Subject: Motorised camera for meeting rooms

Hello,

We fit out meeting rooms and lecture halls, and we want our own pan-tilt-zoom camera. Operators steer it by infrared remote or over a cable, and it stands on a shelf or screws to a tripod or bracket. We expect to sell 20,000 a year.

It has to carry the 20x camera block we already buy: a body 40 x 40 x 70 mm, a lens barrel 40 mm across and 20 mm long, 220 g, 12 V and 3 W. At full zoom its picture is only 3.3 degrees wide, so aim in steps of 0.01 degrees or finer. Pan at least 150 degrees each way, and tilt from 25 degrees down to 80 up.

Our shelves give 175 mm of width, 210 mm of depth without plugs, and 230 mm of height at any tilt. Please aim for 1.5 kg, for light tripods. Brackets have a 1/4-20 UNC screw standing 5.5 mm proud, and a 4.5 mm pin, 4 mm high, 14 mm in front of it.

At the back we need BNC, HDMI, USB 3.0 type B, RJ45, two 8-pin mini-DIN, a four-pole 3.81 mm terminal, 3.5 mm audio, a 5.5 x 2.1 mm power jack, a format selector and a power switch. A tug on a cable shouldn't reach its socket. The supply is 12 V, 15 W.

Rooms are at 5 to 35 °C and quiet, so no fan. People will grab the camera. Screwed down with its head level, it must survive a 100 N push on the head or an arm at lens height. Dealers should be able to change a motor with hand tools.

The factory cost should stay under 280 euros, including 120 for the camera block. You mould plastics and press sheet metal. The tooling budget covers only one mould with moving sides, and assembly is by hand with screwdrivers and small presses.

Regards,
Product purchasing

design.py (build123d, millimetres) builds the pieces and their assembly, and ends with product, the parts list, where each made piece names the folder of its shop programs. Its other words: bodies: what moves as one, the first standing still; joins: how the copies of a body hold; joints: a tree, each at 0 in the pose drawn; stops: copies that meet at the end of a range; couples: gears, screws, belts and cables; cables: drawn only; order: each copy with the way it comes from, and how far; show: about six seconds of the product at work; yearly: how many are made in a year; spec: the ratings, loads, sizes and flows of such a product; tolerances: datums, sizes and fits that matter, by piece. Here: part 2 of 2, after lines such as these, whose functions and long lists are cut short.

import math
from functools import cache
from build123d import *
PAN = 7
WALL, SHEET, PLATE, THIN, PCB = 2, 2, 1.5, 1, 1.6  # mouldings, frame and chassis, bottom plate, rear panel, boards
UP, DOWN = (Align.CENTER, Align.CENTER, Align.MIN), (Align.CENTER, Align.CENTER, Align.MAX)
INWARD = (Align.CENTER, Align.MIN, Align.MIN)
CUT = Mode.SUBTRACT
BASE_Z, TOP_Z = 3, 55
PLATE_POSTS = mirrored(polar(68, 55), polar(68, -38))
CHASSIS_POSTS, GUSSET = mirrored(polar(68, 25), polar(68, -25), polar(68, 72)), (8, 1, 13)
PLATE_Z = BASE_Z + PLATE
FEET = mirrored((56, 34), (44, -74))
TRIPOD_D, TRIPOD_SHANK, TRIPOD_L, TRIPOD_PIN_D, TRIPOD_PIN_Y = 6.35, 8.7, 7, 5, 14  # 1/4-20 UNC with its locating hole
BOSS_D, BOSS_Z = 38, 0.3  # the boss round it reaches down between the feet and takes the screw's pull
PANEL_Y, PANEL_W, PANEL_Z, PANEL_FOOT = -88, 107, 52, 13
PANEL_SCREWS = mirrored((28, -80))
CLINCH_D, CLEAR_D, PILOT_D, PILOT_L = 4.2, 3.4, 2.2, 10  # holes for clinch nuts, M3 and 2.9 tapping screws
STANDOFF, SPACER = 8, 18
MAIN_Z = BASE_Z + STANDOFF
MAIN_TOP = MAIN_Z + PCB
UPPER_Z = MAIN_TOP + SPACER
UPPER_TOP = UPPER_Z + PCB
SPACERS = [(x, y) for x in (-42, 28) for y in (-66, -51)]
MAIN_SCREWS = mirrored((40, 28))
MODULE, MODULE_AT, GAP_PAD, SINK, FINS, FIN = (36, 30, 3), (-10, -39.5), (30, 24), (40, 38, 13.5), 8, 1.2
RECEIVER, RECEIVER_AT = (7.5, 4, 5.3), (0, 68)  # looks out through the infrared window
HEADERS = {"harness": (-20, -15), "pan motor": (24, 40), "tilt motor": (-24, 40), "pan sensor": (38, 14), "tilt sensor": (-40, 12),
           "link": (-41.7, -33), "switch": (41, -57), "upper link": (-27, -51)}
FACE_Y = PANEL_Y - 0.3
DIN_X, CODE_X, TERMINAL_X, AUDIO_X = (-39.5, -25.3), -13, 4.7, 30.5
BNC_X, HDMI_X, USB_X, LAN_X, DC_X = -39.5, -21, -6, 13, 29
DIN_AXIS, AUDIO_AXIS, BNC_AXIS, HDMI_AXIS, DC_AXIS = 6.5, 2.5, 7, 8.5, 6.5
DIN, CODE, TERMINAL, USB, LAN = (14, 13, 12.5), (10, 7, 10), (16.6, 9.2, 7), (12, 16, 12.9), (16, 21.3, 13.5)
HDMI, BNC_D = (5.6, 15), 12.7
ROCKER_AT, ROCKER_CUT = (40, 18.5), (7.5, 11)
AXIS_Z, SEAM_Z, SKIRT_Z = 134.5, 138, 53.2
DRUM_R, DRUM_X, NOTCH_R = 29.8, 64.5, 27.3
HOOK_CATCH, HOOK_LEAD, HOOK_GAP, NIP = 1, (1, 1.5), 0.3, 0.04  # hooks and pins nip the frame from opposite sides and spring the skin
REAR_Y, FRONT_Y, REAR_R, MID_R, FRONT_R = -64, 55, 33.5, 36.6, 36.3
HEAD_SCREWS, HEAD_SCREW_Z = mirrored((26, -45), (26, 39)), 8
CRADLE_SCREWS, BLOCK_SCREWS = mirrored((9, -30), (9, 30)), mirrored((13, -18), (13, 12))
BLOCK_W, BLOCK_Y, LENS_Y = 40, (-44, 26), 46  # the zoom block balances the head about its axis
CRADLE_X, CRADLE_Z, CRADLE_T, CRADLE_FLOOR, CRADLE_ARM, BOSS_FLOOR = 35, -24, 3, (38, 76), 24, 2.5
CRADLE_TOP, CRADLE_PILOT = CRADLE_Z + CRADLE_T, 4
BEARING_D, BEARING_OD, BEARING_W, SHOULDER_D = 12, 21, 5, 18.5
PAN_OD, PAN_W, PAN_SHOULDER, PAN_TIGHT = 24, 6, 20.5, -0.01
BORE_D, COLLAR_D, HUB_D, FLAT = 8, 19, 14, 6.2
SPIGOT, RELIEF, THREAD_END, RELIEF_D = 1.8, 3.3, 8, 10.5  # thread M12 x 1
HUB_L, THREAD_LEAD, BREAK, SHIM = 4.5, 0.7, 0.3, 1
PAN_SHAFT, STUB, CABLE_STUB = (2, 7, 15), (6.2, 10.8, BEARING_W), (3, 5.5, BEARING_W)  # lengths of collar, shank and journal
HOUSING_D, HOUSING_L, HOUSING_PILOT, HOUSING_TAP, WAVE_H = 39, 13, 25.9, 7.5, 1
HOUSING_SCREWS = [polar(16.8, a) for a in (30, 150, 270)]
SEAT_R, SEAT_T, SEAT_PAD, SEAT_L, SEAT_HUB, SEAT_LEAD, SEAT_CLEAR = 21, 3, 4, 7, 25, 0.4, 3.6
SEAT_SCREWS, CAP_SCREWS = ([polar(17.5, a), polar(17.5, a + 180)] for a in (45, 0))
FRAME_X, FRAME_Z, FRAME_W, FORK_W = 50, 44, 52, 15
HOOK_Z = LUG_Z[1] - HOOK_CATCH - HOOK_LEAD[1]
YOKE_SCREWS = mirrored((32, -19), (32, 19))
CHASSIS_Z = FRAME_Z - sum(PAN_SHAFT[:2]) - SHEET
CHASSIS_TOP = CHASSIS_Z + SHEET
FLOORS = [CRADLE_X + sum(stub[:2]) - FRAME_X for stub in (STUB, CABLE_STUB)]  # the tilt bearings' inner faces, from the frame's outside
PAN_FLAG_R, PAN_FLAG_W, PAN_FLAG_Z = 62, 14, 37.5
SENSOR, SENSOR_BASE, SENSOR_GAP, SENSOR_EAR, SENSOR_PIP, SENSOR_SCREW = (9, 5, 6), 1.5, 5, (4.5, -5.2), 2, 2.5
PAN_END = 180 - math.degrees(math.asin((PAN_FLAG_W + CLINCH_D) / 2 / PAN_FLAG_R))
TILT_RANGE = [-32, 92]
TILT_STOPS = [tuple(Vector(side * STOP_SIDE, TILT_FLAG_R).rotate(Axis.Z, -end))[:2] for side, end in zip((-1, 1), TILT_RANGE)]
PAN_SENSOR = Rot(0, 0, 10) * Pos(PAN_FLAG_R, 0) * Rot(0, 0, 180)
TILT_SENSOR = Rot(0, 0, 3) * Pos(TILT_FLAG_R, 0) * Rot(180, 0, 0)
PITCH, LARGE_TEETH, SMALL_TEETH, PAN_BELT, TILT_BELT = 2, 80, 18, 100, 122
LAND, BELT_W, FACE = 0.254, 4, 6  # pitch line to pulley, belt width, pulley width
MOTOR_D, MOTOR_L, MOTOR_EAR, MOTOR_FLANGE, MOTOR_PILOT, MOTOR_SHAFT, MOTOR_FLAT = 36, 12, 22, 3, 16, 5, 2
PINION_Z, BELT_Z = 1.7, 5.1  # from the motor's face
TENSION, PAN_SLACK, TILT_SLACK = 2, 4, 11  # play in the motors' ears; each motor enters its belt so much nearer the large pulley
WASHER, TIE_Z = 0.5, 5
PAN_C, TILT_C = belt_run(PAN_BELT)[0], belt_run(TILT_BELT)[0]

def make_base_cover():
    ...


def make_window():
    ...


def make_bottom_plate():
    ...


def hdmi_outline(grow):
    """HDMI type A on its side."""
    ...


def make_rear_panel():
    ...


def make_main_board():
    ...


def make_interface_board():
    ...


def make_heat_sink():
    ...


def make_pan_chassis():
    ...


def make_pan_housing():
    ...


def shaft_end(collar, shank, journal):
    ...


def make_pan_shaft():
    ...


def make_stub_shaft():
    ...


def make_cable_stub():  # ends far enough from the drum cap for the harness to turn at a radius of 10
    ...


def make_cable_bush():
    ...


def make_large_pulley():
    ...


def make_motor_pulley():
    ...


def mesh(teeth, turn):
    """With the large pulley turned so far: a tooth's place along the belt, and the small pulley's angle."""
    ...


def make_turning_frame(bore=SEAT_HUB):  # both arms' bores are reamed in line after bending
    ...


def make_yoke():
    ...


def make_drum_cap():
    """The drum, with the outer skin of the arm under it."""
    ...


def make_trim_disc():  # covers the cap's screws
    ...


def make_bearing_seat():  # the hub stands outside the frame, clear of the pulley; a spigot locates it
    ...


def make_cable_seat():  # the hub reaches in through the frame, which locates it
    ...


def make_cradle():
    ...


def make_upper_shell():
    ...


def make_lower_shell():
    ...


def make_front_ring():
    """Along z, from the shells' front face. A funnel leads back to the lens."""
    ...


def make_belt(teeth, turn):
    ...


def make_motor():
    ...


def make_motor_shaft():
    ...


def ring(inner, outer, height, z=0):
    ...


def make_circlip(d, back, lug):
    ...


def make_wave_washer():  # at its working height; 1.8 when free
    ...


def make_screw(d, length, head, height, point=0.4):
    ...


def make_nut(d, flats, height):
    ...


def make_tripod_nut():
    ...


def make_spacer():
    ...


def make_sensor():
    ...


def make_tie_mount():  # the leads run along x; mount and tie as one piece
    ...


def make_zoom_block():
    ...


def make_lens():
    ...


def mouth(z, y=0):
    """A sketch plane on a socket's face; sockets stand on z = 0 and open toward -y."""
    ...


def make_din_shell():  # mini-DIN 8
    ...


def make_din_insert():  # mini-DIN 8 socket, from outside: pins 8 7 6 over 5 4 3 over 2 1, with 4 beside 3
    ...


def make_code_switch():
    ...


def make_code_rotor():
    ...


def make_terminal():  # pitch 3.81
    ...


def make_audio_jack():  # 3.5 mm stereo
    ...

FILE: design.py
def make_bnc():  # BNC 75 ohm, thread 1/2-28; its shoulder bears on the panel's inside
    with BuildPart() as bnc:
        Box(14.7, 14.9, 2 * BNC_AXIS, align=INWARD)
        with Locations(mouth(BNC_AXIS)):
            Cylinder(BNC_D / 2, 9, align=UP)
            Cylinder(4.8, 22, align=UP)
        with Locations((0, -17.5, BNC_AXIS)):
            Cylinder(1, 11)
        with Locations(mouth(BNC_AXIS, -22)):
            Hole(4.15, 9)
        with Locations(mouth(BNC_AXIS, -13)):
            Cylinder(1, 4, align=UP)
    return bnc.part


def make_hdmi_shell():
    with BuildPart() as shell:
        with BuildSketch(mouth(HDMI_AXIS)):
            Polygon(*hdmi_outline(0), align=None)
            Polygon(*hdmi_outline(-0.5), align=None, mode=CUT)
        extrude(amount=-8)
        with Locations((0, 8, 0)):
            Box(7, 15, HDMI_AXIS + HDMI[1] / 2, align=INWARD)
    return shell.part


def make_hdmi_insert():
    with BuildPart() as insert:
        with BuildSketch(mouth(HDMI_AXIS, 8)):
            Polygon(*hdmi_outline(-0.5), align=None)
        extrude(amount=1)
        with Locations(mouth(HDMI_AXIS, 8)):
            Box(1.3, 11, 7, align=UP)
    return insert.part


USB_MOUTH = [(-4.3, -5.4), (4.3, -5.4), (4.3, 1), (3.4, 2.4), (3.4, 5.4), (-3.4, 5.4), (-3.4, 2.4), (-4.3, 1)]  # USB 3.0 type B, plug 8 x 10.44
LAN_MOUTH = [(-5.95, -5), (5.95, -5), (5.95, 2.2), (3.1, 2.2), (3.1, 4), (2, 4), (2, 5.5), (-2, 5.5), (-2, 4), (-3.1, 4), (-3.1, 2.2), (-5.95, 2.2)]  # RJ45


def socket_insert(size, rim, outline=None):
    """The moulding in a shielded socket; without an outline, its room."""
    with BuildPart() as insert:
        with Locations((0, 0, rim)):
            Box(size[0] - 2 * rim, size[1] - 1, size[2] - 2 * rim, align=INWARD)
        if outline:
            with BuildSketch(mouth(size[2] / 2)):
                Polygon(*outline, align=None)
            extrude(amount=-size[1] * 0.6, mode=CUT)
    return insert.part


def socket_shell(size, rim):
    with BuildPart() as shell:
        Box(*size, align=INWARD)
        add(socket_insert(size, rim), mode=CUT)
    return shell.part


def make_usb_insert():
    with BuildPart() as insert:
        add(socket_insert(USB, 0.7, USB_MOUTH))
        with Locations(mouth(USB[2] / 2 - 1.5, 1)):
            Box(5.4, 3.1, 10, align=DOWN)
    return insert.part


def make_lan_insert():
    with BuildPart() as insert:
        add(socket_insert(LAN, 0.9, LAN_MOUTH))
        with Locations((0, 3, 1.6)):  # contacts
            with GridLocations(1.02, 0, 8, 1):
                Box(0.4, 9, 1, align=INWARD)
        with Locations([(x, 0, 9.9) for x in (-5.3, 5.3)]):  # lamps
            Box(2.8, 0.4, 1.8, align=INWARD, mode=CUT)
    return insert.part


def make_dc_jack():  # barrel 5.5 x 2.1
    with BuildPart() as jack:
        Box(9, 14.4, 11, align=INWARD)
        with BuildSketch(mouth(DC_AXIS)):
            Circle(3.15)
            Circle(1, mode=CUT)
        extrude(amount=-10, mode=CUT)
    return jack.part


def make_rocker_housing():
    """The rim seats on the panel at z = 0."""
    w, h = ROCKER_CUT
    with BuildPart() as housing:
        Box(w + 1.5, h + 1.5, 1.2, align=UP)
        chamfer(housing.edges().group_by(Axis.Z)[-1], 0.4)
        Box(w - 0.1, h - 0.1, 10, align=DOWN)
        with BuildSketch(Plane.YZ):  # snap wedges
            Polygon((h / 2 - 0.1, -THIN), (h / 2 + 0.5, -THIN - 0.4), (h / 2 - 0.1, -6), align=None)
            mirror(about=Plane.YZ)
        extrude(amount=1.5, both=True)
        with Locations((0, 0, -4)):
            Box(w - 1, h - 1.5, 6, align=UP, mode=CUT)
        Cylinder(0.65, w - 0.4, rotation=(0, 90, 0), mode=CUT)
        with Locations((0, 0, -10), (0, 4, -10)):
            Box(2.8, 0.6, 4, align=DOWN)
    return housing.part


def make_rocker():
    r = ROCKER_CUT[1] / 2 - 0.9
    with BuildPart() as rocker:
        with BuildSketch(Plane.YZ):
            Circle(r)
            Polygon((0, 1.4), (-r, 2.3), (-r, -2), (r, -2), (r, 2.3), align=None, mode=Mode.INTERSECT)
        extrude(amount=ROCKER_CUT[0] / 2 - 0.6, both=True)
        Cylinder(0.6, ROCKER_CUT[0] - 0.5, rotation=(0, 90, 0))
    return rocker.part


# ---------------------------------------------------------------- places
FLIP = Rot(180, 0, 0)
YOKE = Rot(0, 0, PAN)
HEAD = YOKE * Pos(0, 0, AXIS_Z)
ARMS = [HEAD * Rot(0, 0, a) * Location(Plane.YZ) for a in (0, 180)]  # z outward: the driven side, then the harness side
PAN_AXLE = YOKE * Pos(0, 0, FRAME_Z) * FLIP
AXLES = [PAN_AXLE, *(arm * Pos(0, 0, CRADLE_X) for arm in ARMS)]
DRIVES = [Pos(0, 0, CHASSIS_Z) * Rot(0, 0, 90),  # in the plane of the motor's face, x toward the motor
          YOKE * Location(Plane((FRAME_X, 0, AXIS_Z), x_dir=(0, 0, -1), z_dir=(-1, 0, 0)))]
MOTORS = [drive * Pos(centres, 0) for drive, centres in zip(DRIVES, (PAN_C, TILT_C))]
EARS = [motor * Pos(0, y, -MOTOR_FLANGE) * FLIP for motor in MOTORS for y in (MOTOR_EAR, -MOTOR_EAR)]
ROTORS = [motor * Rot(0, 0, mesh(*belt)[1]) for motor, belt in zip(MOTORS, ((PAN_BELT, PAN), (TILT_BELT, 0)))]
PULLEYS = [AXLES[0] * Pos(0, 0, PAN_SHAFT[0]), AXLES[1] * Pos(0, 0, STUB[0])]
SHAFTS = list(zip(AXLES, (PAN_SHAFT, STUB, CABLE_STUB)))
PAN_BEARINGS = [Pos(0, 0, CHASSIS_TOP - PAN_W), Pos(0, 0, CHASSIS_Z - HOUSING_L)]
TILT_BEARINGS = [arm * Pos(0, 0, FRAME_X + floor) for arm, floor in zip(ARMS, FLOORS)]
SENSORS = [Pos(0, 0, CHASSIS_TOP) * PAN_SENSOR, ARMS[1] * Pos(0, 0, FRAME_X - SHEET) * TILT_SENSOR]
TIES = [Pos(-44, 0, CHASSIS_Z) * FLIP, *(YOKE * Pos(x, 0, FRAME_Z + SHEET) for x in (-28, 28)),
        HEAD * Location(Plane((-BLOCK_W / 2, -26, 0), x_dir=(0, 1, 0), z_dir=(-1, 0, 0))), ARMS[1] * Pos(0, -42, FRAME_X) * Rot(0, 0, -90)]
ROCKER = Pos(ROCKER_AT[0], 0, 0) * Location(mouth(ROCKER_AT[1], PANEL_Y))
BNC_SEAT = Pos(BNC_X, 0, 0) * Location(mouth(MAIN_TOP + BNC_AXIS, PANEL_Y))

if __name__ == "__main__":
    pulley, pinion, motor, spindle, bush, cap, disc = (make() for make in (
        make_large_pulley, make_motor_pulley, make_motor, make_motor_shaft, make_cable_bush, make_drum_cap, make_trim_disc))
    sensor_screw, m2x6 = make_screw(SENSOR_SCREW, 4, 5, 2.1, 0.3), make_screw(2, 6, 4, 1.6, 0.25)
    m3x4, m3x6, m3x8 = (make_screw(3, length, 5.6, 2.4) for length in (4, 6, 8))
    washer, tie = ring(3.2, 7, WASHER), make_tie_mount()
    push_on = ring(MOTOR_SHAFT, 11, 0.3)  # without its sprung teeth
    cover_screw, shell_screw, cap_screw = make_screw(2.9, 9.5, 5.5, 2.4, 1), make_screw(2.2, 9.5, 4.2, 1.8, 0.8), make_screw(2.2, 6.5, 4.2, 1.8, 0.8)
    inner, outer = ring(BEARING_D, 14.9, BEARING_W), ring(15, BEARING_OD, BEARING_W)
    pan_inner, pan_outer = ring(BEARING_D, 15.8, PAN_W), ring(15.9, PAN_OD, PAN_W)
    clip12, clip14, shaft_nut = make_circlip(BEARING_D, 1.8, 3.3), make_circlip(HUB_D, 2.1, 3.5), make_nut(12, 17, 4)
    standoff, spacer, clinch = ring(3, CLINCH_D, STANDOFF), make_spacer(), ring(3, 6.3, 1.5) + ring(3, CLINCH_D, 0.9, -0.9)
    foot, sensor, din, din_insert = Solid.make_cone(5, 6, BASE_Z, Plane.XY.offset(-BASE_Z)), make_sensor(), make_din_shell(), make_din_insert()
    assembly = Compound(children=[
        make_base_cover(),  # Base cover-1
        make_window(),  # Window-1
        make_bottom_plate(),  # Bottom plate-1
        make_rear_panel(),  # Rear panel-1
        *[Pos(*p, BASE_Z) * foot for p in FEET],  # Foot
        Pos(0, 0, BOSS_Z) * make_tripod_nut(),  # Tripod nut-1
        *[Pos(*p, BASE_Z) * standoff for p in SPACERS + MAIN_SCREWS],  # Standoff
        *[Pos(*p, PLATE_Z + THIN) * clinch for p in PANEL_SCREWS],  # Clinch nut
        *[Pos(*p, BASE_Z) * FLIP * m3x4 for p in PANEL_SCREWS],  # Panel screw
        *[Pos(*p, BASE_Z) * FLIP * cover_screw for p in PLATE_POSTS],  # Plate screw
        Pos(*MODULE_AT, PLATE_Z) * Box(*GAP_PAD, MAIN_Z - PLATE_Z, align=UP),  # Gap pad-1
        Pos(0, 0, MAIN_Z) * make_main_board(),  # Main board-1
        Pos(0, 0, UPPER_Z) * make_interface_board(),  # Interface board-1
        *[Pos(*p, MAIN_TOP) * spacer for p in SPACERS],  # Spacer
        *[Pos(*p, MAIN_TOP) * m3x6 for p in MAIN_SCREWS],  # Board screw
        *[Pos(*p, UPPER_TOP) * m3x6 for p in SPACERS],  # Board screw
        Pos(*MODULE_AT, MAIN_TOP) * Box(*MODULE, align=UP),  # Video module-1
        Pos(*MODULE_AT, MAIN_TOP + MODULE[2]) * make_heat_sink(),  # Heat sink-1
        Pos(*RECEIVER_AT, MAIN_TOP) * Box(*RECEIVER, align=UP),  # Infrared receiver-1
        *[Pos(x, FACE_Y, UPPER_TOP) * din for x in DIN_X],  # Serial socket
        *[Pos(x, FACE_Y, UPPER_TOP) * din_insert for x in DIN_X],  # Serial insert
        Pos(CODE_X, FACE_Y, UPPER_TOP) * make_code_switch(),  # Code switch-1
        Pos(CODE_X, FACE_Y, UPPER_TOP) * make_code_rotor(),  # Code rotor-1
        Pos(TERMINAL_X, FACE_Y, UPPER_TOP) * make_terminal(),  # Terminal header-1
        Pos(AUDIO_X, FACE_Y, UPPER_TOP) * make_audio_jack(),  # Audio jack-1
        Pos(BNC_X, PANEL_Y + THIN, MAIN_TOP) * make_bnc(),  # BNC socket-1
        BNC_SEAT * ring(BNC_D + 0.2, 16.5, 0.6),  # BNC washer-1
        BNC_SEAT * Pos(0, 0, 0.6) * Rot(0, 0, 30) * make_nut(BNC_D, 14.3, 2.6),  # BNC nut-1
        Pos(HDMI_X, FACE_Y, MAIN_TOP) * make_hdmi_shell(),  # HDMI socket-1
        Pos(HDMI_X, FACE_Y, MAIN_TOP) * make_hdmi_insert(),  # HDMI insert-1
        Pos(USB_X, FACE_Y, MAIN_TOP) * socket_shell(USB, 0.7),  # USB socket-1
        Pos(USB_X, FACE_Y, MAIN_TOP) * make_usb_insert(),  # USB insert-1

        Pos(LAN_X, FACE_Y, MAIN_TOP) * socket_shell(LAN, 0.9),  # Network socket-1
        Pos(LAN_X, FACE_Y, MAIN_TOP) * make_lan_insert(),  # Network insert-1

        Pos(DC_X, PANEL_Y + THIN, MAIN_TOP) * make_dc_jack(),  # DC jack-1
        ROCKER * make_rocker_housing(),  # Power switch-1
        ROCKER * Rot(10, 0, 0) * make_rocker(),  # Power rocker-1
        Pos(0, 0, CHASSIS_Z) * make_pan_chassis(),  # Pan chassis-1
        Pos(PAN_FLAG_R, 0, CHASSIS_Z) * standoff,  # Stop post-1
        *[ARMS[1] * Pos(*p, FRAME_X) * FLIP * standoff for p in TILT_STOPS],  # Stop post
        *[Pos(*p, CHASSIS_Z) * FLIP * cover_screw for p in CHASSIS_POSTS],  # Chassis screw
        Pos(0, 0, CHASSIS_Z) * make_pan_housing(),  # Pan housing-1
        *[Pos(*p, CHASSIS_TOP) * m3x8 for p in HOUSING_SCREWS],  # Housing screw
        PAN_BEARINGS[1] * Pos(0, 0, PAN_W) * make_wave_washer(),  # Wave washer-1
        *[place * pan_inner for place in PAN_BEARINGS],  # Pan inner ring
        *[place * pan_outer for place in PAN_BEARINGS],  # Pan outer ring
        *[place * inner for place in TILT_BEARINGS],  # Inner ring
        *[place * outer for place in TILT_BEARINGS],  # Outer ring
        PAN_AXLE * make_pan_shaft(),  # Pan shaft-1
        AXLES[1] * make_stub_shaft(),  # Stub shaft-1
        AXLES[2] * make_cable_stub(),  # Cable stub-1
        *[axle * Pos(0, 0, shaft_end(*lengths)) * bush for axle, lengths in SHAFTS[::2]],  # Cable bush
        PAN_AXLE * Pos(0, 0, -SHEET - SHIM) * ring(BEARING_D + 0.06, 18, SHIM),  # Shim-1
        *[axle * Pos(0, 0, -grip) * FLIP * shaft_nut for axle, grip in zip(AXLES, (SHEET + SHIM, CRADLE_T, CRADLE_T))],  # Shaft nut
        *[axle * Pos(0, 0, sum(lengths) + 0.05) * clip12 for axle, lengths in SHAFTS],  # Shaft circlip
        *[place * pulley for place in PULLEYS],  # Large pulley
        *[place * Pos(0, 0, HUB_L + 0.05) * clip14 for place in PULLEYS],  # Pulley circlip
        *[place * motor for place in MOTORS],  # Stepper motor
        *[place * spindle for place in ROTORS],  # Motor shaft
        *[place * Pos(0, 0, PINION_Z) * pinion for place in ROTORS],  # Motor pulley
        *[place * Pos(0, 0, PINION_Z + FACE - 0.2) * push_on for place in ROTORS],  # Push-on ring
        *[place * washer for place in EARS],  # Motor washer
        *[place * Pos(0, 0, WASHER) * m3x6 for place in EARS],  # Motor screw
        DRIVES[0] * Pos(0, 0, BELT_Z) * make_belt(PAN_BELT, PAN),  # Pan belt-1
        DRIVES[1] * Pos(0, 0, BELT_Z) * make_belt(TILT_BELT, 0),  # Tilt belt-1
        *[place * sensor for place in SENSORS],  # Home sensor
        *[place * Pos(*SENSOR_EAR, SENSOR_BASE) * sensor_screw for place in SENSORS],  # Sensor screw
        *[place * tie for place in TIES],  # Tie mount
        YOKE * make_turning_frame(),  # Turning frame-1
        YOKE * make_yoke(),  # Yoke-1
        *[YOKE * Pos(*p, FRAME_Z) * FLIP * cover_screw for p in YOKE_SCREWS],  # Yoke screw
        ARMS[0] * Pos(0, 0, FRAME_X) * make_bearing_seat(),  # Bearing seat-1
        ARMS[1] * Pos(0, 0, FRAME_X) * make_cable_seat(),  # Cable seat-1
        *[arm * Pos(*p, FRAME_X + SEAT_PAD) * m3x6 for arm in ARMS for p in SEAT_SCREWS],  # Seat screw
        *[arm * cap for arm in ARMS],  # Drum cap
        *[arm * Pos(*p, FRAME_X + SEAT_L + WALL) * cap_screw for arm in ARMS for p in CAP_SCREWS],  # Cap screw
        *[arm * Pos(0, 0, DRUM_X) * disc for arm in ARMS],  # Trim disc
        HEAD * make_cradle(),  # Cradle-1
        HEAD * make_zoom_block(),  # Zoom block-1
        HEAD * make_lens(),  # Front lens-1
        *[HEAD * Pos(*p, CRADLE_Z) * FLIP * m2x6 for p in BLOCK_SCREWS],  # Block screw
        HEAD * make_lower_shell(),  # Lower shell-1
        *[HEAD * Pos(*p, CRADLE_Z - BOSS_FLOOR) * FLIP * washer for p in CRADLE_SCREWS],  # Cradle washer
        *[HEAD * Pos(*p, CRADLE_Z - BOSS_FLOOR - WASHER) * FLIP * m3x6 for p in CRADLE_SCREWS],  # Cradle screw
        HEAD * Pos(0, FRONT_Y, 0) * Rot(-90, 0, 0) * make_front_ring(),  # Front ring-1
        HEAD * make_upper_shell(),  # Upper shell-1
        *[HEAD * Pos(*p, HEAD_SCREW_Z - WALL) * FLIP * shell_screw for p in HEAD_SCREWS],  # Shell screw
    ])


# ---------------------------------------------------------------- product
def at(place, *point):
    return list((place * Pos(*point)).position) if point else list(place.position)


def way(place, *direction):
    return list((place * Pos(*direction)).position - place.position)


def copies(name, *numbers):
    return [f"{name}-{n}" for n in (numbers if len(numbers) > 1 else range(1, numbers[0] + 1))]


def put(names, side=(0, 0, 1), travel=30):
    return {"put": [names] if isinstance(names, str) else names, "from": list(side), "travel": travel}


def motor_steps(n, name, slack):
    """The motor enters the belt's slack loop, slides back until the belt is tight, and is screwed down from its own side."""
    motor, pair = MOTORS[n - 1], (2 * n - 1, 2 * n)
    front, back = way(motor, 0, 0, 1), way(motor, 0, 0, -1)
    return [{"group": name, "steps": [put([f"Stepper motor-{n}", f"Motor shaft-{n}"]), put(f"Motor pulley-{n}", front), put(f"Push-on ring-{n}", front)]},
            {"put": [f"@{name}"], "path": [way(motor, -slack, 0, 0), way(motor, 0, 0, -35)]},
            put(copies("Motor washer", *pair), back), put(copies("Motor screw", *pair), back)]


def made(name, material, finish):
    return {name: {"folder": name.lower().replace(" ", "_"), "material": material, "finish": finish}}


def unit(name, material, finish, grams, **more):
    return {"bought": name, "material": material, "finish": finish, "grams": grams, **more}


def thread(male, d, pitch, start, end):
    return {"male": male, "d": d, "pitch": pitch, "from": list(start), "to": list(end)}


def lead(d, finish, *legs):
    """A cable through points given leg by leg: the body, its place, and points there."""
    points = [(body, Vector(at(place, *p))) for body, place, *spots in legs for p in spots]
    heading = lambda k: (points[min(k + 1, len(points) - 1)][1] - points[max(k - 1, 0)][1]).normalized()
    return {"d": d, "finish": finish, "through": [[body, list(p), list(heading(k))] for k, (body, p) in enumerate(points)]}


def trunk(dx, dy, *slack):
    """A lead's way down the pan shaft, round through the main board's slot, up to the tie under the chassis and in a slack loop to its plug."""
    *loop, plug = slack
    return [("yoke", YOKE, (dx, dy, FRAME_Z + THREAD_END - 2), (dx, dy, FRAME_Z)),
            ("base", BASE, (dx, dy, 20), (0.7 * dx - 2.4, dy, 14.4 - 0.7 * dx), (-8, dy, 12 - dx), (-17, dy, 16 - dx / 2), (-26, dy, 21), (-34, dy, 26.5)),
            ("base", TIES[0], *((x, -dy, TIE_Z + dx) for x in (4, -4))), ("base", BASE, *loop, header(plug, 6), header(plug))]


def header(name, rise=0):
    return (*HEADERS[name], MAIN_TOP + 4 + rise)


SATIN, BASE, BELOW, REAR = "#262b38 plastic", Pos(), (0, 0, -1), (0, -1, 0)
OUT = [way(arm, 0, 0, 1) for arm in ARMS]
INSIDE = OUT[::-1]
RATIO, PAN_RANGE = LARGE_TEETH / SMALL_TEETH, [-PAN_END - PAN, PAN_END - PAN]
STEPPER, ZOOM = "round stepper motor 36 x 12 with slotted ears and socket, D shaft 5, 1.8 degrees, 0.06 N m, 40 ohm 0.2 A", "zoom camera block 20x, 1080p60, 12 V 3 W, micro-coax socket, brass inserts M2"
SWITCH, CODE_SWITCH = "snap-in rocker switch 12.5 x 9, 1-pole, 3 A", "rotary code switch 10 x 10, 16 positions, right angle"
SEATS = ["Bearing seat-1", "Cable seat-1"]
LOWER_SOCKETS = ["BNC socket-1", "HDMI socket-1", "USB socket-1", "Network socket-1", "DC jack-1"]
UPPER_SOCKETS = [*copies("Serial socket", 2), "Code switch-1", "Terminal header-1", "Audio jack-1"]

product = {
    "name": "Pan-tilt-zoom conference camera",
    "yearly": 20000,
    "pieces": {
        **made("Base cover", "ABS", SATIN), **made("Yoke", "ABS", SATIN), **made("Drum cap", "ABS", SATIN),
        **made("Upper shell", "ABS", SATIN), **made("Lower shell", "ABS", SATIN), **made("Front ring", "ABS", SATIN),
        **made("Trim disc", "PC", SATIN), **made("Window", "PC", "#2a0d12 plastic"), **made("Bearing seat", "PBT-GF30", "black plastic"),
        **made("Cable seat", "PBT-GF30", "black plastic"), **made("Cable bush", "acetal (POM)", "white plastic"),
        **made("Large pulley", "acetal (POM)", "white plastic"), **made("Motor pulley", "acetal (POM)", "white plastic"),
        **made("Bottom plate", "steel DC01", "#262b38 paint"), **made("Rear panel", "steel DC01", "#25262c paint"),
        **made("Pan chassis", "galvanised steel DX51D", "zinc steel"), **made("Turning frame", "galvanised steel DX51D", "zinc steel"),
        **made("Cradle", "aluminium 5052-H32", "aluminium"), **made("Cable stub", "free-cutting steel 11SMnPb30", "blackened steel"),
        **made("Pan shaft", "free-cutting steel 11SMnPb30", "blackened steel"), **made("Stub shaft", "free-cutting steel 11SMnPb30", "blackened steel"),
        **made("Pan housing", "aluminium 6061-T6", "aluminium"), **made("Heat sink", "aluminium 6063-T6", "black anodised aluminium"),
        **made("Main board", "FR4", "green plastic"), **made("Interface board", "FR4", "green plastic"),
        "Foot": {"bought": "FOOT 12x3"}, "Standoff": {"bought": "STANDOFF M3x8"}, "Stop post": {"bought": "STANDOFF M3x8"},
        "Clinch nut": {"bought": "CLINCH M3"}, "Motor washer": {"bought": "ISO7089 M3"}, "Cradle washer": {"bought": "ISO7089 M3"},
        "Inner ring": {"bought": "BEARING 6801"}, "Outer ring": {"bought": "BEARING 6801"},  # with C3 play for the tight seats
        "Pan inner ring": {"bought": "BEARING 6901"}, "Pan outer ring": {"bought": "BEARING 6901"},
        # the machine screws of drives and head have a dry nylon patch, and those that bear on plastic are set to 0.25 N m
        **{f"{name} screw": {"bought": size} for size, names in {
            "ISO7045 M2.5x4": ["Sensor"], "ISO7045 M2x6": ["Block"], "ISO7045 M3x4": ["Panel"], "ISO7045 M3x6": ["Board", "Motor", "Seat", "Cradle"], "ISO7045 M3x8": ["Housing"],
            "TAPPING 2.9x9.5": ["Plate", "Chassis", "Yoke"], "TAPPING 2.2x9.5": ["Shell"], "TAPPING 2.2x6.5": ["Cap"]}.items() for name in names},
        "Shaft nut": unit("thin panel nut M12x1, hexagon 17, 4 thick, brass", "brass", "nickel", 4.5,  # set with thread locker, metal on metal
                          threads=[thread(False, 12, 1, (0, 0, 0), (0, 0, 4))]),
        "Tripod nut": unit("blind self-clinching nut 1/4-20 UNC, 7 deep", "steel", "zinc steel", 5, threads=[thread(False, TRIPOD_D, 1.27, (0, 0, 0), (0, 0, TRIPOD_L))]),
        "Spacer": unit("male-female hexagon standoff M3 x 18 + 6, 5.5 across flats, brass", "brass", "brass", 4,
                       threads=[thread(True, 3, 0.5, (0, 0, 0), (0, 0, -6)), thread(False, 3, 0.5, (0, 0, SPACER), (0, 0, SPACER - 6))]),
        "Shaft circlip": unit("shaft circlip DIN 471 12 x 1, groove 11.5 x 1.1", "spring steel", "blackened spring steel", 0.5, flexible=True),
        "Pulley circlip": unit("shaft circlip DIN 471 14 x 1, groove 13.4 x 1.1", "spring steel", "blackened spring steel", 0.6, flexible=True),
        "Wave washer": unit("wave spring washer for a 24 mm bore, 23.6 x 19.6 x 0.25, 30 N", "spring steel", "bright steel", 0.2, flexible=True),
        "Shim": unit("shim ring 12 x 18 x 1, steel, DIN 988", "steel", "bright steel", 1.1),
        "Push-on ring": unit("push-on retaining washer for a 5 mm shaft, 11 across", "spring steel", "blackened spring steel", 0.2, flexible=True),
        "Tie mount": unit("self-adhesive cable tie mount 12.5 x 12.5 with a 2.5 mm tie", "PA66", "white plastic", 0.6),
        "Gap pad": unit("thermal gap pad 30 x 24 x 7, 3 W/mK", "silicone", "grey rubber", 14),  # drawn as squeezed
        "Stepper motor": unit(STEPPER, "laminated steel", "aluminium", 50),
        "Motor shaft": unit(STEPPER, "stainless steel 303", "ground steel", 3),
        "Pan belt": unit("timing belt round-tooth 2 mm, 4 wide, endless, 200 long, 100 teeth", "rubber", "black rubber", 1, flexible=True),
        "Tilt belt": unit("timing belt round-tooth 2 mm, 4 wide, endless, 244 long, 122 teeth", "rubber", "black rubber", 1.2, flexible=True),
        "Home sensor": unit("slotted optical sensor, gap 5, 3.3 V, with leads", "PC", "black plastic", 1),
        "Zoom block": unit(ZOOM, "PC", "black plastic", 216, threads=[thread(False, 2, 0.4, (*p, CRADLE_TOP), (*p, CRADLE_TOP + 4)) for p in BLOCK_SCREWS]),
        "Front lens": unit(ZOOM, "glass", "clear", 4),
        # encoder, memory and the ports' line drivers come on one bought core board
        "Video module": unit("video processor module 36 x 30, 5 V 4 W, 1080p60, two-lane camera input, 3G-SDI cable driver, HDMI, USB 3.0, Ethernet PHY, audio codec", "FR4", "bright steel", 8),
        "Infrared receiver": unit("surface-mount infrared receiver 38 kHz, side view, 7.5 x 5.3 x 4", "PC", "black plastic", 0.2),
        "Serial socket": unit("mini-DIN socket, 8 pins, shielded", "steel", "nickel", 3), "Serial insert": unit("mini-DIN socket, 8 pins, shielded", "PBT", "black plastic", 1),
        "Code switch": unit(CODE_SWITCH, "PBT", "#1565d8 plastic", 1), "Code rotor": unit(CODE_SWITCH, "PA66", "#f2c80f plastic", 0.1),
        "Terminal header": unit("pluggable terminal header, 4 poles, pitch 3.81", "PA66", "#25b37e plastic", 1.5),
        "Audio jack": unit("surface-mount line jack 3.5 mm, three contacts", "PBT", "black plastic", 1),
        "BNC socket": unit("BNC socket 75 ohm, right angle", "zinc", "nickel", 18, threads=[thread(True, BNC_D, 0.907, (0, -9, BNC_AXIS), (0, 0, BNC_AXIS))]),
        "BNC washer": unit("lock washer 1/2 inch", "steel", "nickel", 0.4),
        "BNC nut": unit("panel nut 1/2-28 UNEF", "brass", "nickel", 1.2, threads=[thread(False, BNC_D, 0.907, (0, 0, 0), (0, 0, 2.6))]),
        "HDMI socket": unit("HDMI socket type A, upright", "steel", "nickel", 3), "HDMI insert": unit("HDMI socket type A, upright", "PBT", "black plastic", 0.5),
        "USB socket": unit("USB 3.0 socket type B", "steel", "nickel", 2), "USB insert": unit("USB 3.0 socket type B", "PBT", "#1e78e0 plastic", 2),
        "Network socket": unit("RJ45 socket with magnetics, latch up", "brass", "nickel", 2), "Network insert": unit("RJ45 socket with magnetics, latch up", "PBT", "black plastic", 4),
        "DC jack": unit("right-angle power jack for a 5.5 x 2.1 plug, 2.5 A", "PBT", "black plastic", 1.5),
        "Power switch": unit(SWITCH, "PA66", "black plastic", 1.2), "Power rocker": unit(SWITCH, "PA66", "black plastic", 0.4),
    },
    "bodies": {
        "base": ["Base cover-1"],
        "yoke": ["Yoke-1", "Turning frame-1", "Pan shaft-1", "Shim-1", "Shaft nut-1", "Shaft circlip-1", "Large pulley-1", "Pulley circlip-1",
                 *copies("Pan inner ring", 2), *copies("Outer ring", 2), "Stepper motor-2", *copies("Motor screw", 3, 4), *copies("Motor washer", 3, 4), "Tilt belt-1",
                 "Cable bush-1", *copies("Tie mount", 2, 3, 5), *copies("Stop post", 2, 3),
                 "Home sensor-2", "Sensor screw-2", *copies("Yoke screw", 4), "Bearing seat-1", "Cable seat-1", *copies("Seat screw", 4),
                 *copies("Drum cap", 2), *copies("Cap screw", 4), *copies("Trim disc", 2)],
        "head": ["Cradle-1", "Zoom block-1", "Front lens-1", "Lower shell-1", "Upper shell-1", "Front ring-1", "Stub shaft-1", "Cable stub-1", "Cable bush-2",
                 *copies("Shaft nut", 2, 3), *copies("Shaft circlip", 2, 3), *copies("Inner ring", 2), "Large pulley-2", "Pulley circlip-2",
                 *copies("Block screw", 4), *copies("Cradle washer", 4), *copies("Cradle screw", 4), *copies("Shell screw", 4), "Tie mount-4"],
        "pan rotor": ["Motor shaft-1", "Motor pulley-1", "Push-on ring-1"], "tilt rotor": ["Motor shaft-2", "Motor pulley-2", "Push-on ring-2"],
        "rocker": ["Power rocker-1"], "code rotor": ["Code rotor-1"],
    },
    "joins": [
        # self-clinching parts: the sheet flows into an undercut and holds them both ways
        *([name, "Bottom plate-1", "press"] for name in ["Tripod nut-1", *copies("Standoff", 6)]),
        *([name, "Rear panel-1", "press"] for name in copies("Clinch nut", 2)), ["Stop post-1", "Pan chassis-1", "press"],
        *([name, "Turning frame-1", "press"] for name in copies("Stop post", 2, 3)),
        # self-adhesive parts
        *([name, "Bottom plate-1", "glue"] for name in [*copies("Foot", 4), "Gap pad-1"]),
        *([f"Tie mount-{k + 1}", name, "glue"] for k, name in enumerate(["Pan chassis-1", "Turning frame-1", "Turning frame-1", "Zoom block-1", "Turning frame-1"])),
        *([f"Trim disc-{n}", f"Drum cap-{n}", "glue"] for n in (1, 2)),
        *([name, "Main board-1", "solder"] for name in [*LOWER_SOCKETS, "Video module-1", "Infrared receiver-1"]),
        *([name, "Interface board-1", "solder"] for name in UPPER_SOCKETS),
        ["Heat sink-1", "Video module-1", "glue"],  # with thermally conductive tape
        ["Window-1", "Base cover-1", "glue"], ["Power switch-1", "Rear panel-1", "snap"],
        # these come joined in their bought units
        ["Front lens-1", "Zoom block-1", "glue"], *([f"Serial insert-{n}", f"Serial socket-{n}", "crimp"] for n in (1, 2)),
        # the pan bearings' inner rings are set in retaining compound, and the lower outer ring floats on its wave washer;
        # the tilt bearings slide off their stubs with their seats once the circlips are out
        *([name, "Pan shaft-1", "glue"] for name in copies("Pan inner ring", 2)),
        ["Pan outer ring-1", "Pan housing-1", "press"],
        ["Large pulley-1", "Pan shaft-1", "press"], ["Large pulley-2", "Stub shaft-1", "press"],  # on knurls, which keep them free of backlash when warm
        *([f"Outer ring-{k + 1}", name, "press"] for k, name in enumerate(SEATS)),
        ["Cable bush-1", "Pan shaft-1", "press"], ["Cable bush-2", "Cable stub-1", "press"],
        # a flat drives each motor pulley; the push-on ring that keeps it there bites with sprung teeth
        *([f"{name}-{n}", f"Motor shaft-{n}", "press"] for n in (1, 2) for name in ("Motor pulley", "Push-on ring")),
    ],
    "joints": [  # the motors' standing current holds pan and tilt
        {"name": "pan", "type": "hinge", "on": "base", "moves": "yoke", "at": [0, 0, CHASSIS_Z], "axis": [0, 0, 1], "range": PAN_RANGE},
        {"name": "tilt", "type": "hinge", "on": "yoke", "moves": "head", "at": [0, 0, AXIS_Z], "axis": OUT[0], "range": TILT_RANGE},
        {"name": "pan motor", "type": "hinge", "on": "base", "moves": "pan rotor", "at": at(MOTORS[0]), "axis": [0, 0, 1], "range": [RATIO * a for a in PAN_RANGE]},
        {"name": "tilt motor", "type": "hinge", "on": "yoke", "moves": "tilt rotor", "at": at(MOTORS[1]), "axis": OUT[0], "range": [RATIO * a for a in TILT_RANGE]},
        {"name": "power", "type": "hinge", "on": "base", "moves": "rocker", "at": at(ROCKER), "axis": [-1, 0, 0], "range": [0, 20]},
        {"name": "code", "type": "hinge", "on": "base", "moves": "code rotor", "at": [CODE_X, FACE_Y, UPPER_TOP + CODE[2] / 2], "axis": [0, 1, 0]},
    ],
    "stops": [*({"joint": "pan", "at": a, "between": ["Turning frame-1", "Stop post-1"]} for a in PAN_RANGE),
              *({"joint": "tilt", "at": a, "between": ["Cradle-1", post]} for a, post in zip(TILT_RANGE, copies("Stop post", 2, 3)))],

    "couples": [{"follows": "pan", "drive": "pan motor", "between": ["Large pulley-1", "Motor pulley-1"], "belt": "Pan belt-1"},
                {"follows": "tilt", "drive": "tilt motor", "between": ["Large pulley-2", "Motor pulley-2"], "belt": "Tilt belt-1"}],

    "cables": [  # one round lead for each bundle of wires
        # slack loops under the chassis let the five leads from the cover be plugged in with the bottom plate 60 mm off
        # video and lens harness: 20 shielded micro-coax wires, AWG 42, in a woven sleeve; its plugs, 4.6 x 1.4 end-on, pass both bores
        lead(2.5, "black rubber", ("head", TIES[3], (-18, 0, 0), (-12, 0, TIE_Z), (-4, 0, TIE_Z), (4, 0, TIE_Z)),
             ("head", HEAD, (-22.5, -14, 0), (-21.5, -7, 0), (-23.5, -2, 0), (-29, 0, 0), (-42, 0, 0)),
             ("yoke", ARMS[1], (0, 0, 50.5), (0, -3, 57.5), (0, -10, 60.5), (0, -24, 58)), ("yoke", TIES[4], (-4, 0, TIE_Z), (4, 0, TIE_Z)),
             ("yoke", YOKE, (-56, 0, 73), (-52, 0, 63), (-43, 0, 55)), ("yoke", TIES[1], (-4, 1, TIE_Z), (4, 1, TIE_Z)),
             ("yoke", YOKE, (-14, 0.5, 55), (-8, 0, 56.7), (-3, 0, 55)),
             *trunk(-1.2, 0, (-59, -2, 29), (-67, -12, 27), (-62, -24, 25), (-48, -24, 26), (-35, -18, 30), (-24, -16, 29), "harness")),
        lead(2, "red plastic", ("yoke", YOKE, (57, 15, 54), (54, 24, 55), (49, 29.5, 56), (43, 24, 53), (41, 8, 51)),  # tilt motor
             ("yoke", TIES[2], (4, 0, TIE_Z), (-4, 0, TIE_Z)), ("yoke", YOKE, (14, 0.5, 55), (8, 1, 56.7), (3, 1.1, 55)),
             *trunk(1, 1.1, (-59, 4, 27), (-67, 15, 26), (-63, 29, 25), (-50, 38, 26), (-37, 39, 30), (-27, 39, 28), "tilt motor")),
        lead(1.5, "grey plastic", ("yoke", SENSORS[1], (SENSOR[0] / 2, 0, 3), (6.5, 4, 3)), ("yoke", ARMS[1], (23.5, -14, 45), (18, -32, 45.5)),  # tilt sensor
             ("yoke", YOKE, (-45, -12, 66), (-41, -5, 53)), ("yoke", TIES[1], (-4, -1.3, TIE_Z), (4, -1.3, TIE_Z)), ("yoke", YOKE, (-13, -4, 55), (-5, -5, 56.5), (0, -2.5, 55)),
             *trunk(1, -1.1, (-58, -1, 24), (-68, 5, 19), (-67, 18, 18), (-56, 26, 20), (-46, 24, 27), (-41, 16, 28), "tilt sensor")),
        lead(2, "red plastic", ("base", BASE, (17, PAN_C - 5, 25), (25, 35, 25), (38, 27, 25), (50, 30, 25), (50, 41, 27), (38, 43, 30), (27, 40, 28),
                                header("pan motor", 6), header("pan motor"))),
        lead(1.5, "grey plastic", ("base", SENSORS[0], (-SENSOR[0] / 2, 0, 3), (-8, 0, -1)),
             ("base", BASE, (68, 9, 26), (66, -5, 23), (57, -17, 23), (44, -15, 25), (38, -2, 29), (38, 10, 28), header("pan sensor", 6), header("pan sensor"))),
        # the lead between the boards leaves a side-entry plug, and sweeps down between the heat sink and the chassis
        {"d": 3, "finish": "grey plastic", "through": [["base", at(Pos(*HEADERS["upper link"], UPPER_TOP), 0, 2, 1.7), [0, 1, 0]],
                                                       ["base", [-32.5, -37.5, 31.5], list(Vector(-8, 7, -5).normalized())], ["base", list(header("link")), list(BELOW)]]},
        *(lead(1.3, "red plastic", ("base", ROCKER, (0, 4 * k, -14), (3 * k, 2 + 4 * k, -22)), ("base", Pos(2 * k, 0, 0), header("switch", 5), header("switch"))) for k in (0, 1)),
    ],
    "order": [
        put("Base cover-1"), put("Window-1", REAR, 12),
        {"group": "pan drive", "steps": [
            put("Pan chassis-1"), put(["Stop post-1", "Tie mount-1"], BELOW),
            {"group": "pan bearing", "steps": [put("Pan housing-1"), put(["Pan inner ring-1", "Pan outer ring-1"])]}, put("@pan bearing", BELOW), put(copies("Housing screw", 3)),
            {"group": "pan axle", "steps": [put("Pan shaft-1"), put("Large pulley-1", BELOW), put("Pulley circlip-1", BELOW), put("Pan belt-1", BELOW)]}, put("@pan axle"),
            put("Wave washer-1", BELOW), put(["Pan inner ring-2", "Pan outer ring-2"], BELOW), put("Shaft circlip-1", BELOW), put("Cable bush-1", BELOW),
            *motor_steps(1, "pan motor", PAN_SLACK), put("Home sensor-1"), put("Sensor screw-1")]},
        put("@pan drive", BELOW, 60), put(copies("Chassis screw", 6), BELOW, 50),
        {"group": "frame", "steps": [put("Turning frame-1"), put(copies("Tie mount", 2, 3)), put([*copies("Stop post", 2, 3), "Tie mount-5"], OUT[1])]},
        # with the frame still bare, all three leads are fed down the pan shaft and tied; their upper ends hang out of the arms' open sides
        put("@frame"), put("Shim-1"), put("Shaft nut-1"), put("Yoke-1", travel=120), put(copies("Yoke screw", 4), BELOW, 60),
        put("Home sensor-2", INSIDE[1]), put("Sensor screw-2", INSIDE[1]),
        {"group": "open head", "steps": [
            put("Cradle-1"), put("Stub shaft-1", OUT[0]), put("Shaft nut-2", INSIDE[0], 15), put("Cable stub-1", OUT[1]), put("Shaft nut-3", INSIDE[1], 15),
            put("Large pulley-2", OUT[0]), put("Pulley circlip-2", OUT[0]), put(["Zoom block-1", "Front lens-1"], travel=50), put(copies("Block screw", 4), BELOW),
            put("Tie mount-4"), put("Front ring-1", way(HEAD, 0, 1, 0)), put("Lower shell-1", BELOW, 60),
            put(copies("Cradle washer", 4), BELOW), put(copies("Cradle screw", 4), BELOW), put("Tilt belt-1", OUT[0])]},
        put("@open head", travel=120),
        *(step for k, seat in enumerate(SEATS) for step in (  # each bearing is pressed into its seat on the bench
            {"group": f"tilt bearing {k + 1}", "steps": [put(seat), put([f"Inner ring-{k + 1}", f"Outer ring-{k + 1}"], OUT[k])]},
            *(put(names, OUT[k]) for names in (f"@tilt bearing {k + 1}", copies("Seat screw", 2 * k + 1, 2 * k + 2), f"Shaft circlip-{k + 2}")))),
        put("Cable bush-2", OUT[1]), *motor_steps(2, "tilt motor", TILT_SLACK),
        # the harness is pushed in through the stub, plugged and tied; the shell's screws are driven with the head tilted up
        put("Upper shell-1", travel=50), *({"put": copies("Shell screw", *pair), "path": [[0, 0, -45], way(HEAD, 0, y, 0)]} for pair, y in (((1, 2), -50), ((3, 4), 50))),
        *(step for k, arm in enumerate(ARMS) for step in (  # each cap drops into the base's well, its hooks behind the lugs; its screws keep it down
            {"put": [f"Drum cap-{k + 1}"], "path": [way(arm, 0, HOOK_CATCH, 0), way(arm, 0, TOP_Z - HOOK_Z, 2), way(arm, 0, 0, 30)]},
            put(copies("Cap screw", 2 * k + 1, 2 * k + 2), OUT[k]), put(f"Trim disc-{k + 1}", OUT[k]))),
        {"group": "electronics", "steps": [
            put("Bottom plate-1"), put(["Tripod nut-1", "Gap pad-1"]), put(copies("Standoff", 6), BELOW),
            {"group": "main board", "steps": [
                put("Main board-1"), put("Video module-1"), put("Heat sink-1"), put(["BNC socket-1", "DC jack-1", "Infrared receiver-1"]),
                *(put([f"{name} socket-1", f"{name} insert-1"]) for name in ("HDMI", "USB", "Network"))]},
            put("@main board"), put(copies("Board screw", 2)), put(copies("Spacer", 4)),
            {"group": "interface board", "steps": [
                put("Interface board-1"), *(put([f"Serial socket-{n}", f"Serial insert-{n}"]) for n in (1, 2)),
                put(["Code switch-1", "Code rotor-1"]), put(["Terminal header-1", "Audio jack-1"])]},
            put("@interface board"), put(copies("Board screw", 3, 4, 5, 6)),
            {"group": "panel", "steps": [put("Rear panel-1"), put(copies("Clinch nut", 2), travel=8), put(["Power switch-1", "Power rocker-1"], REAR)]},
            put("@panel", REAR, 40), put(copies("Panel screw", 2), BELOW), put("BNC washer-1", REAR), put("BNC nut-1", REAR)]},
        put("@electronics", BELOW, 60), put(copies("Plate screw", 4), BELOW), put(copies("Foot", 4), BELOW),
    ],
    "show": [{"move": {"power": 20}, "seconds": 0.4}, {"move": {"pan motor": 160 * RATIO}, "seconds": 2},
             {"move": {"tilt motor": 70 * RATIO}, "seconds": 1.2}, {"move": {"tilt motor": -25 * RATIO, "pan motor": 100 * RATIO}, "seconds": 1.4},
             {"move": {"tilt motor": 0, "pan motor": -30 * RATIO}, "seconds": 1.6}],
    "tolerances": {"Motor pulley": {"features": [{"at": [0, 0, FACE / 2], "size": [-0.05, 0.025]}]}},  # its bore stays tight on a warm motor's shaft
    "spec": {"volts": 12, "watts": 12, "grams": 1690, "mates": [["Tripod nut-1", "1/4-20"]],
             "loads": [{"joint": "pan", "newton_metres": 6.5}, {"joint": "tilt", "newton_metres": 6.2}],  # a hand forces drum or lens with 100 N
             "work": [{"drive": "pan motor", "by": "motor", "out": "pan", "travel": 340, "newtons": 40, "rated": 45},
                      {"drive": "tilt motor", "by": "motor", "out": "tilt", "travel": 120, "newtons": 40, "rated": 45}]},
}
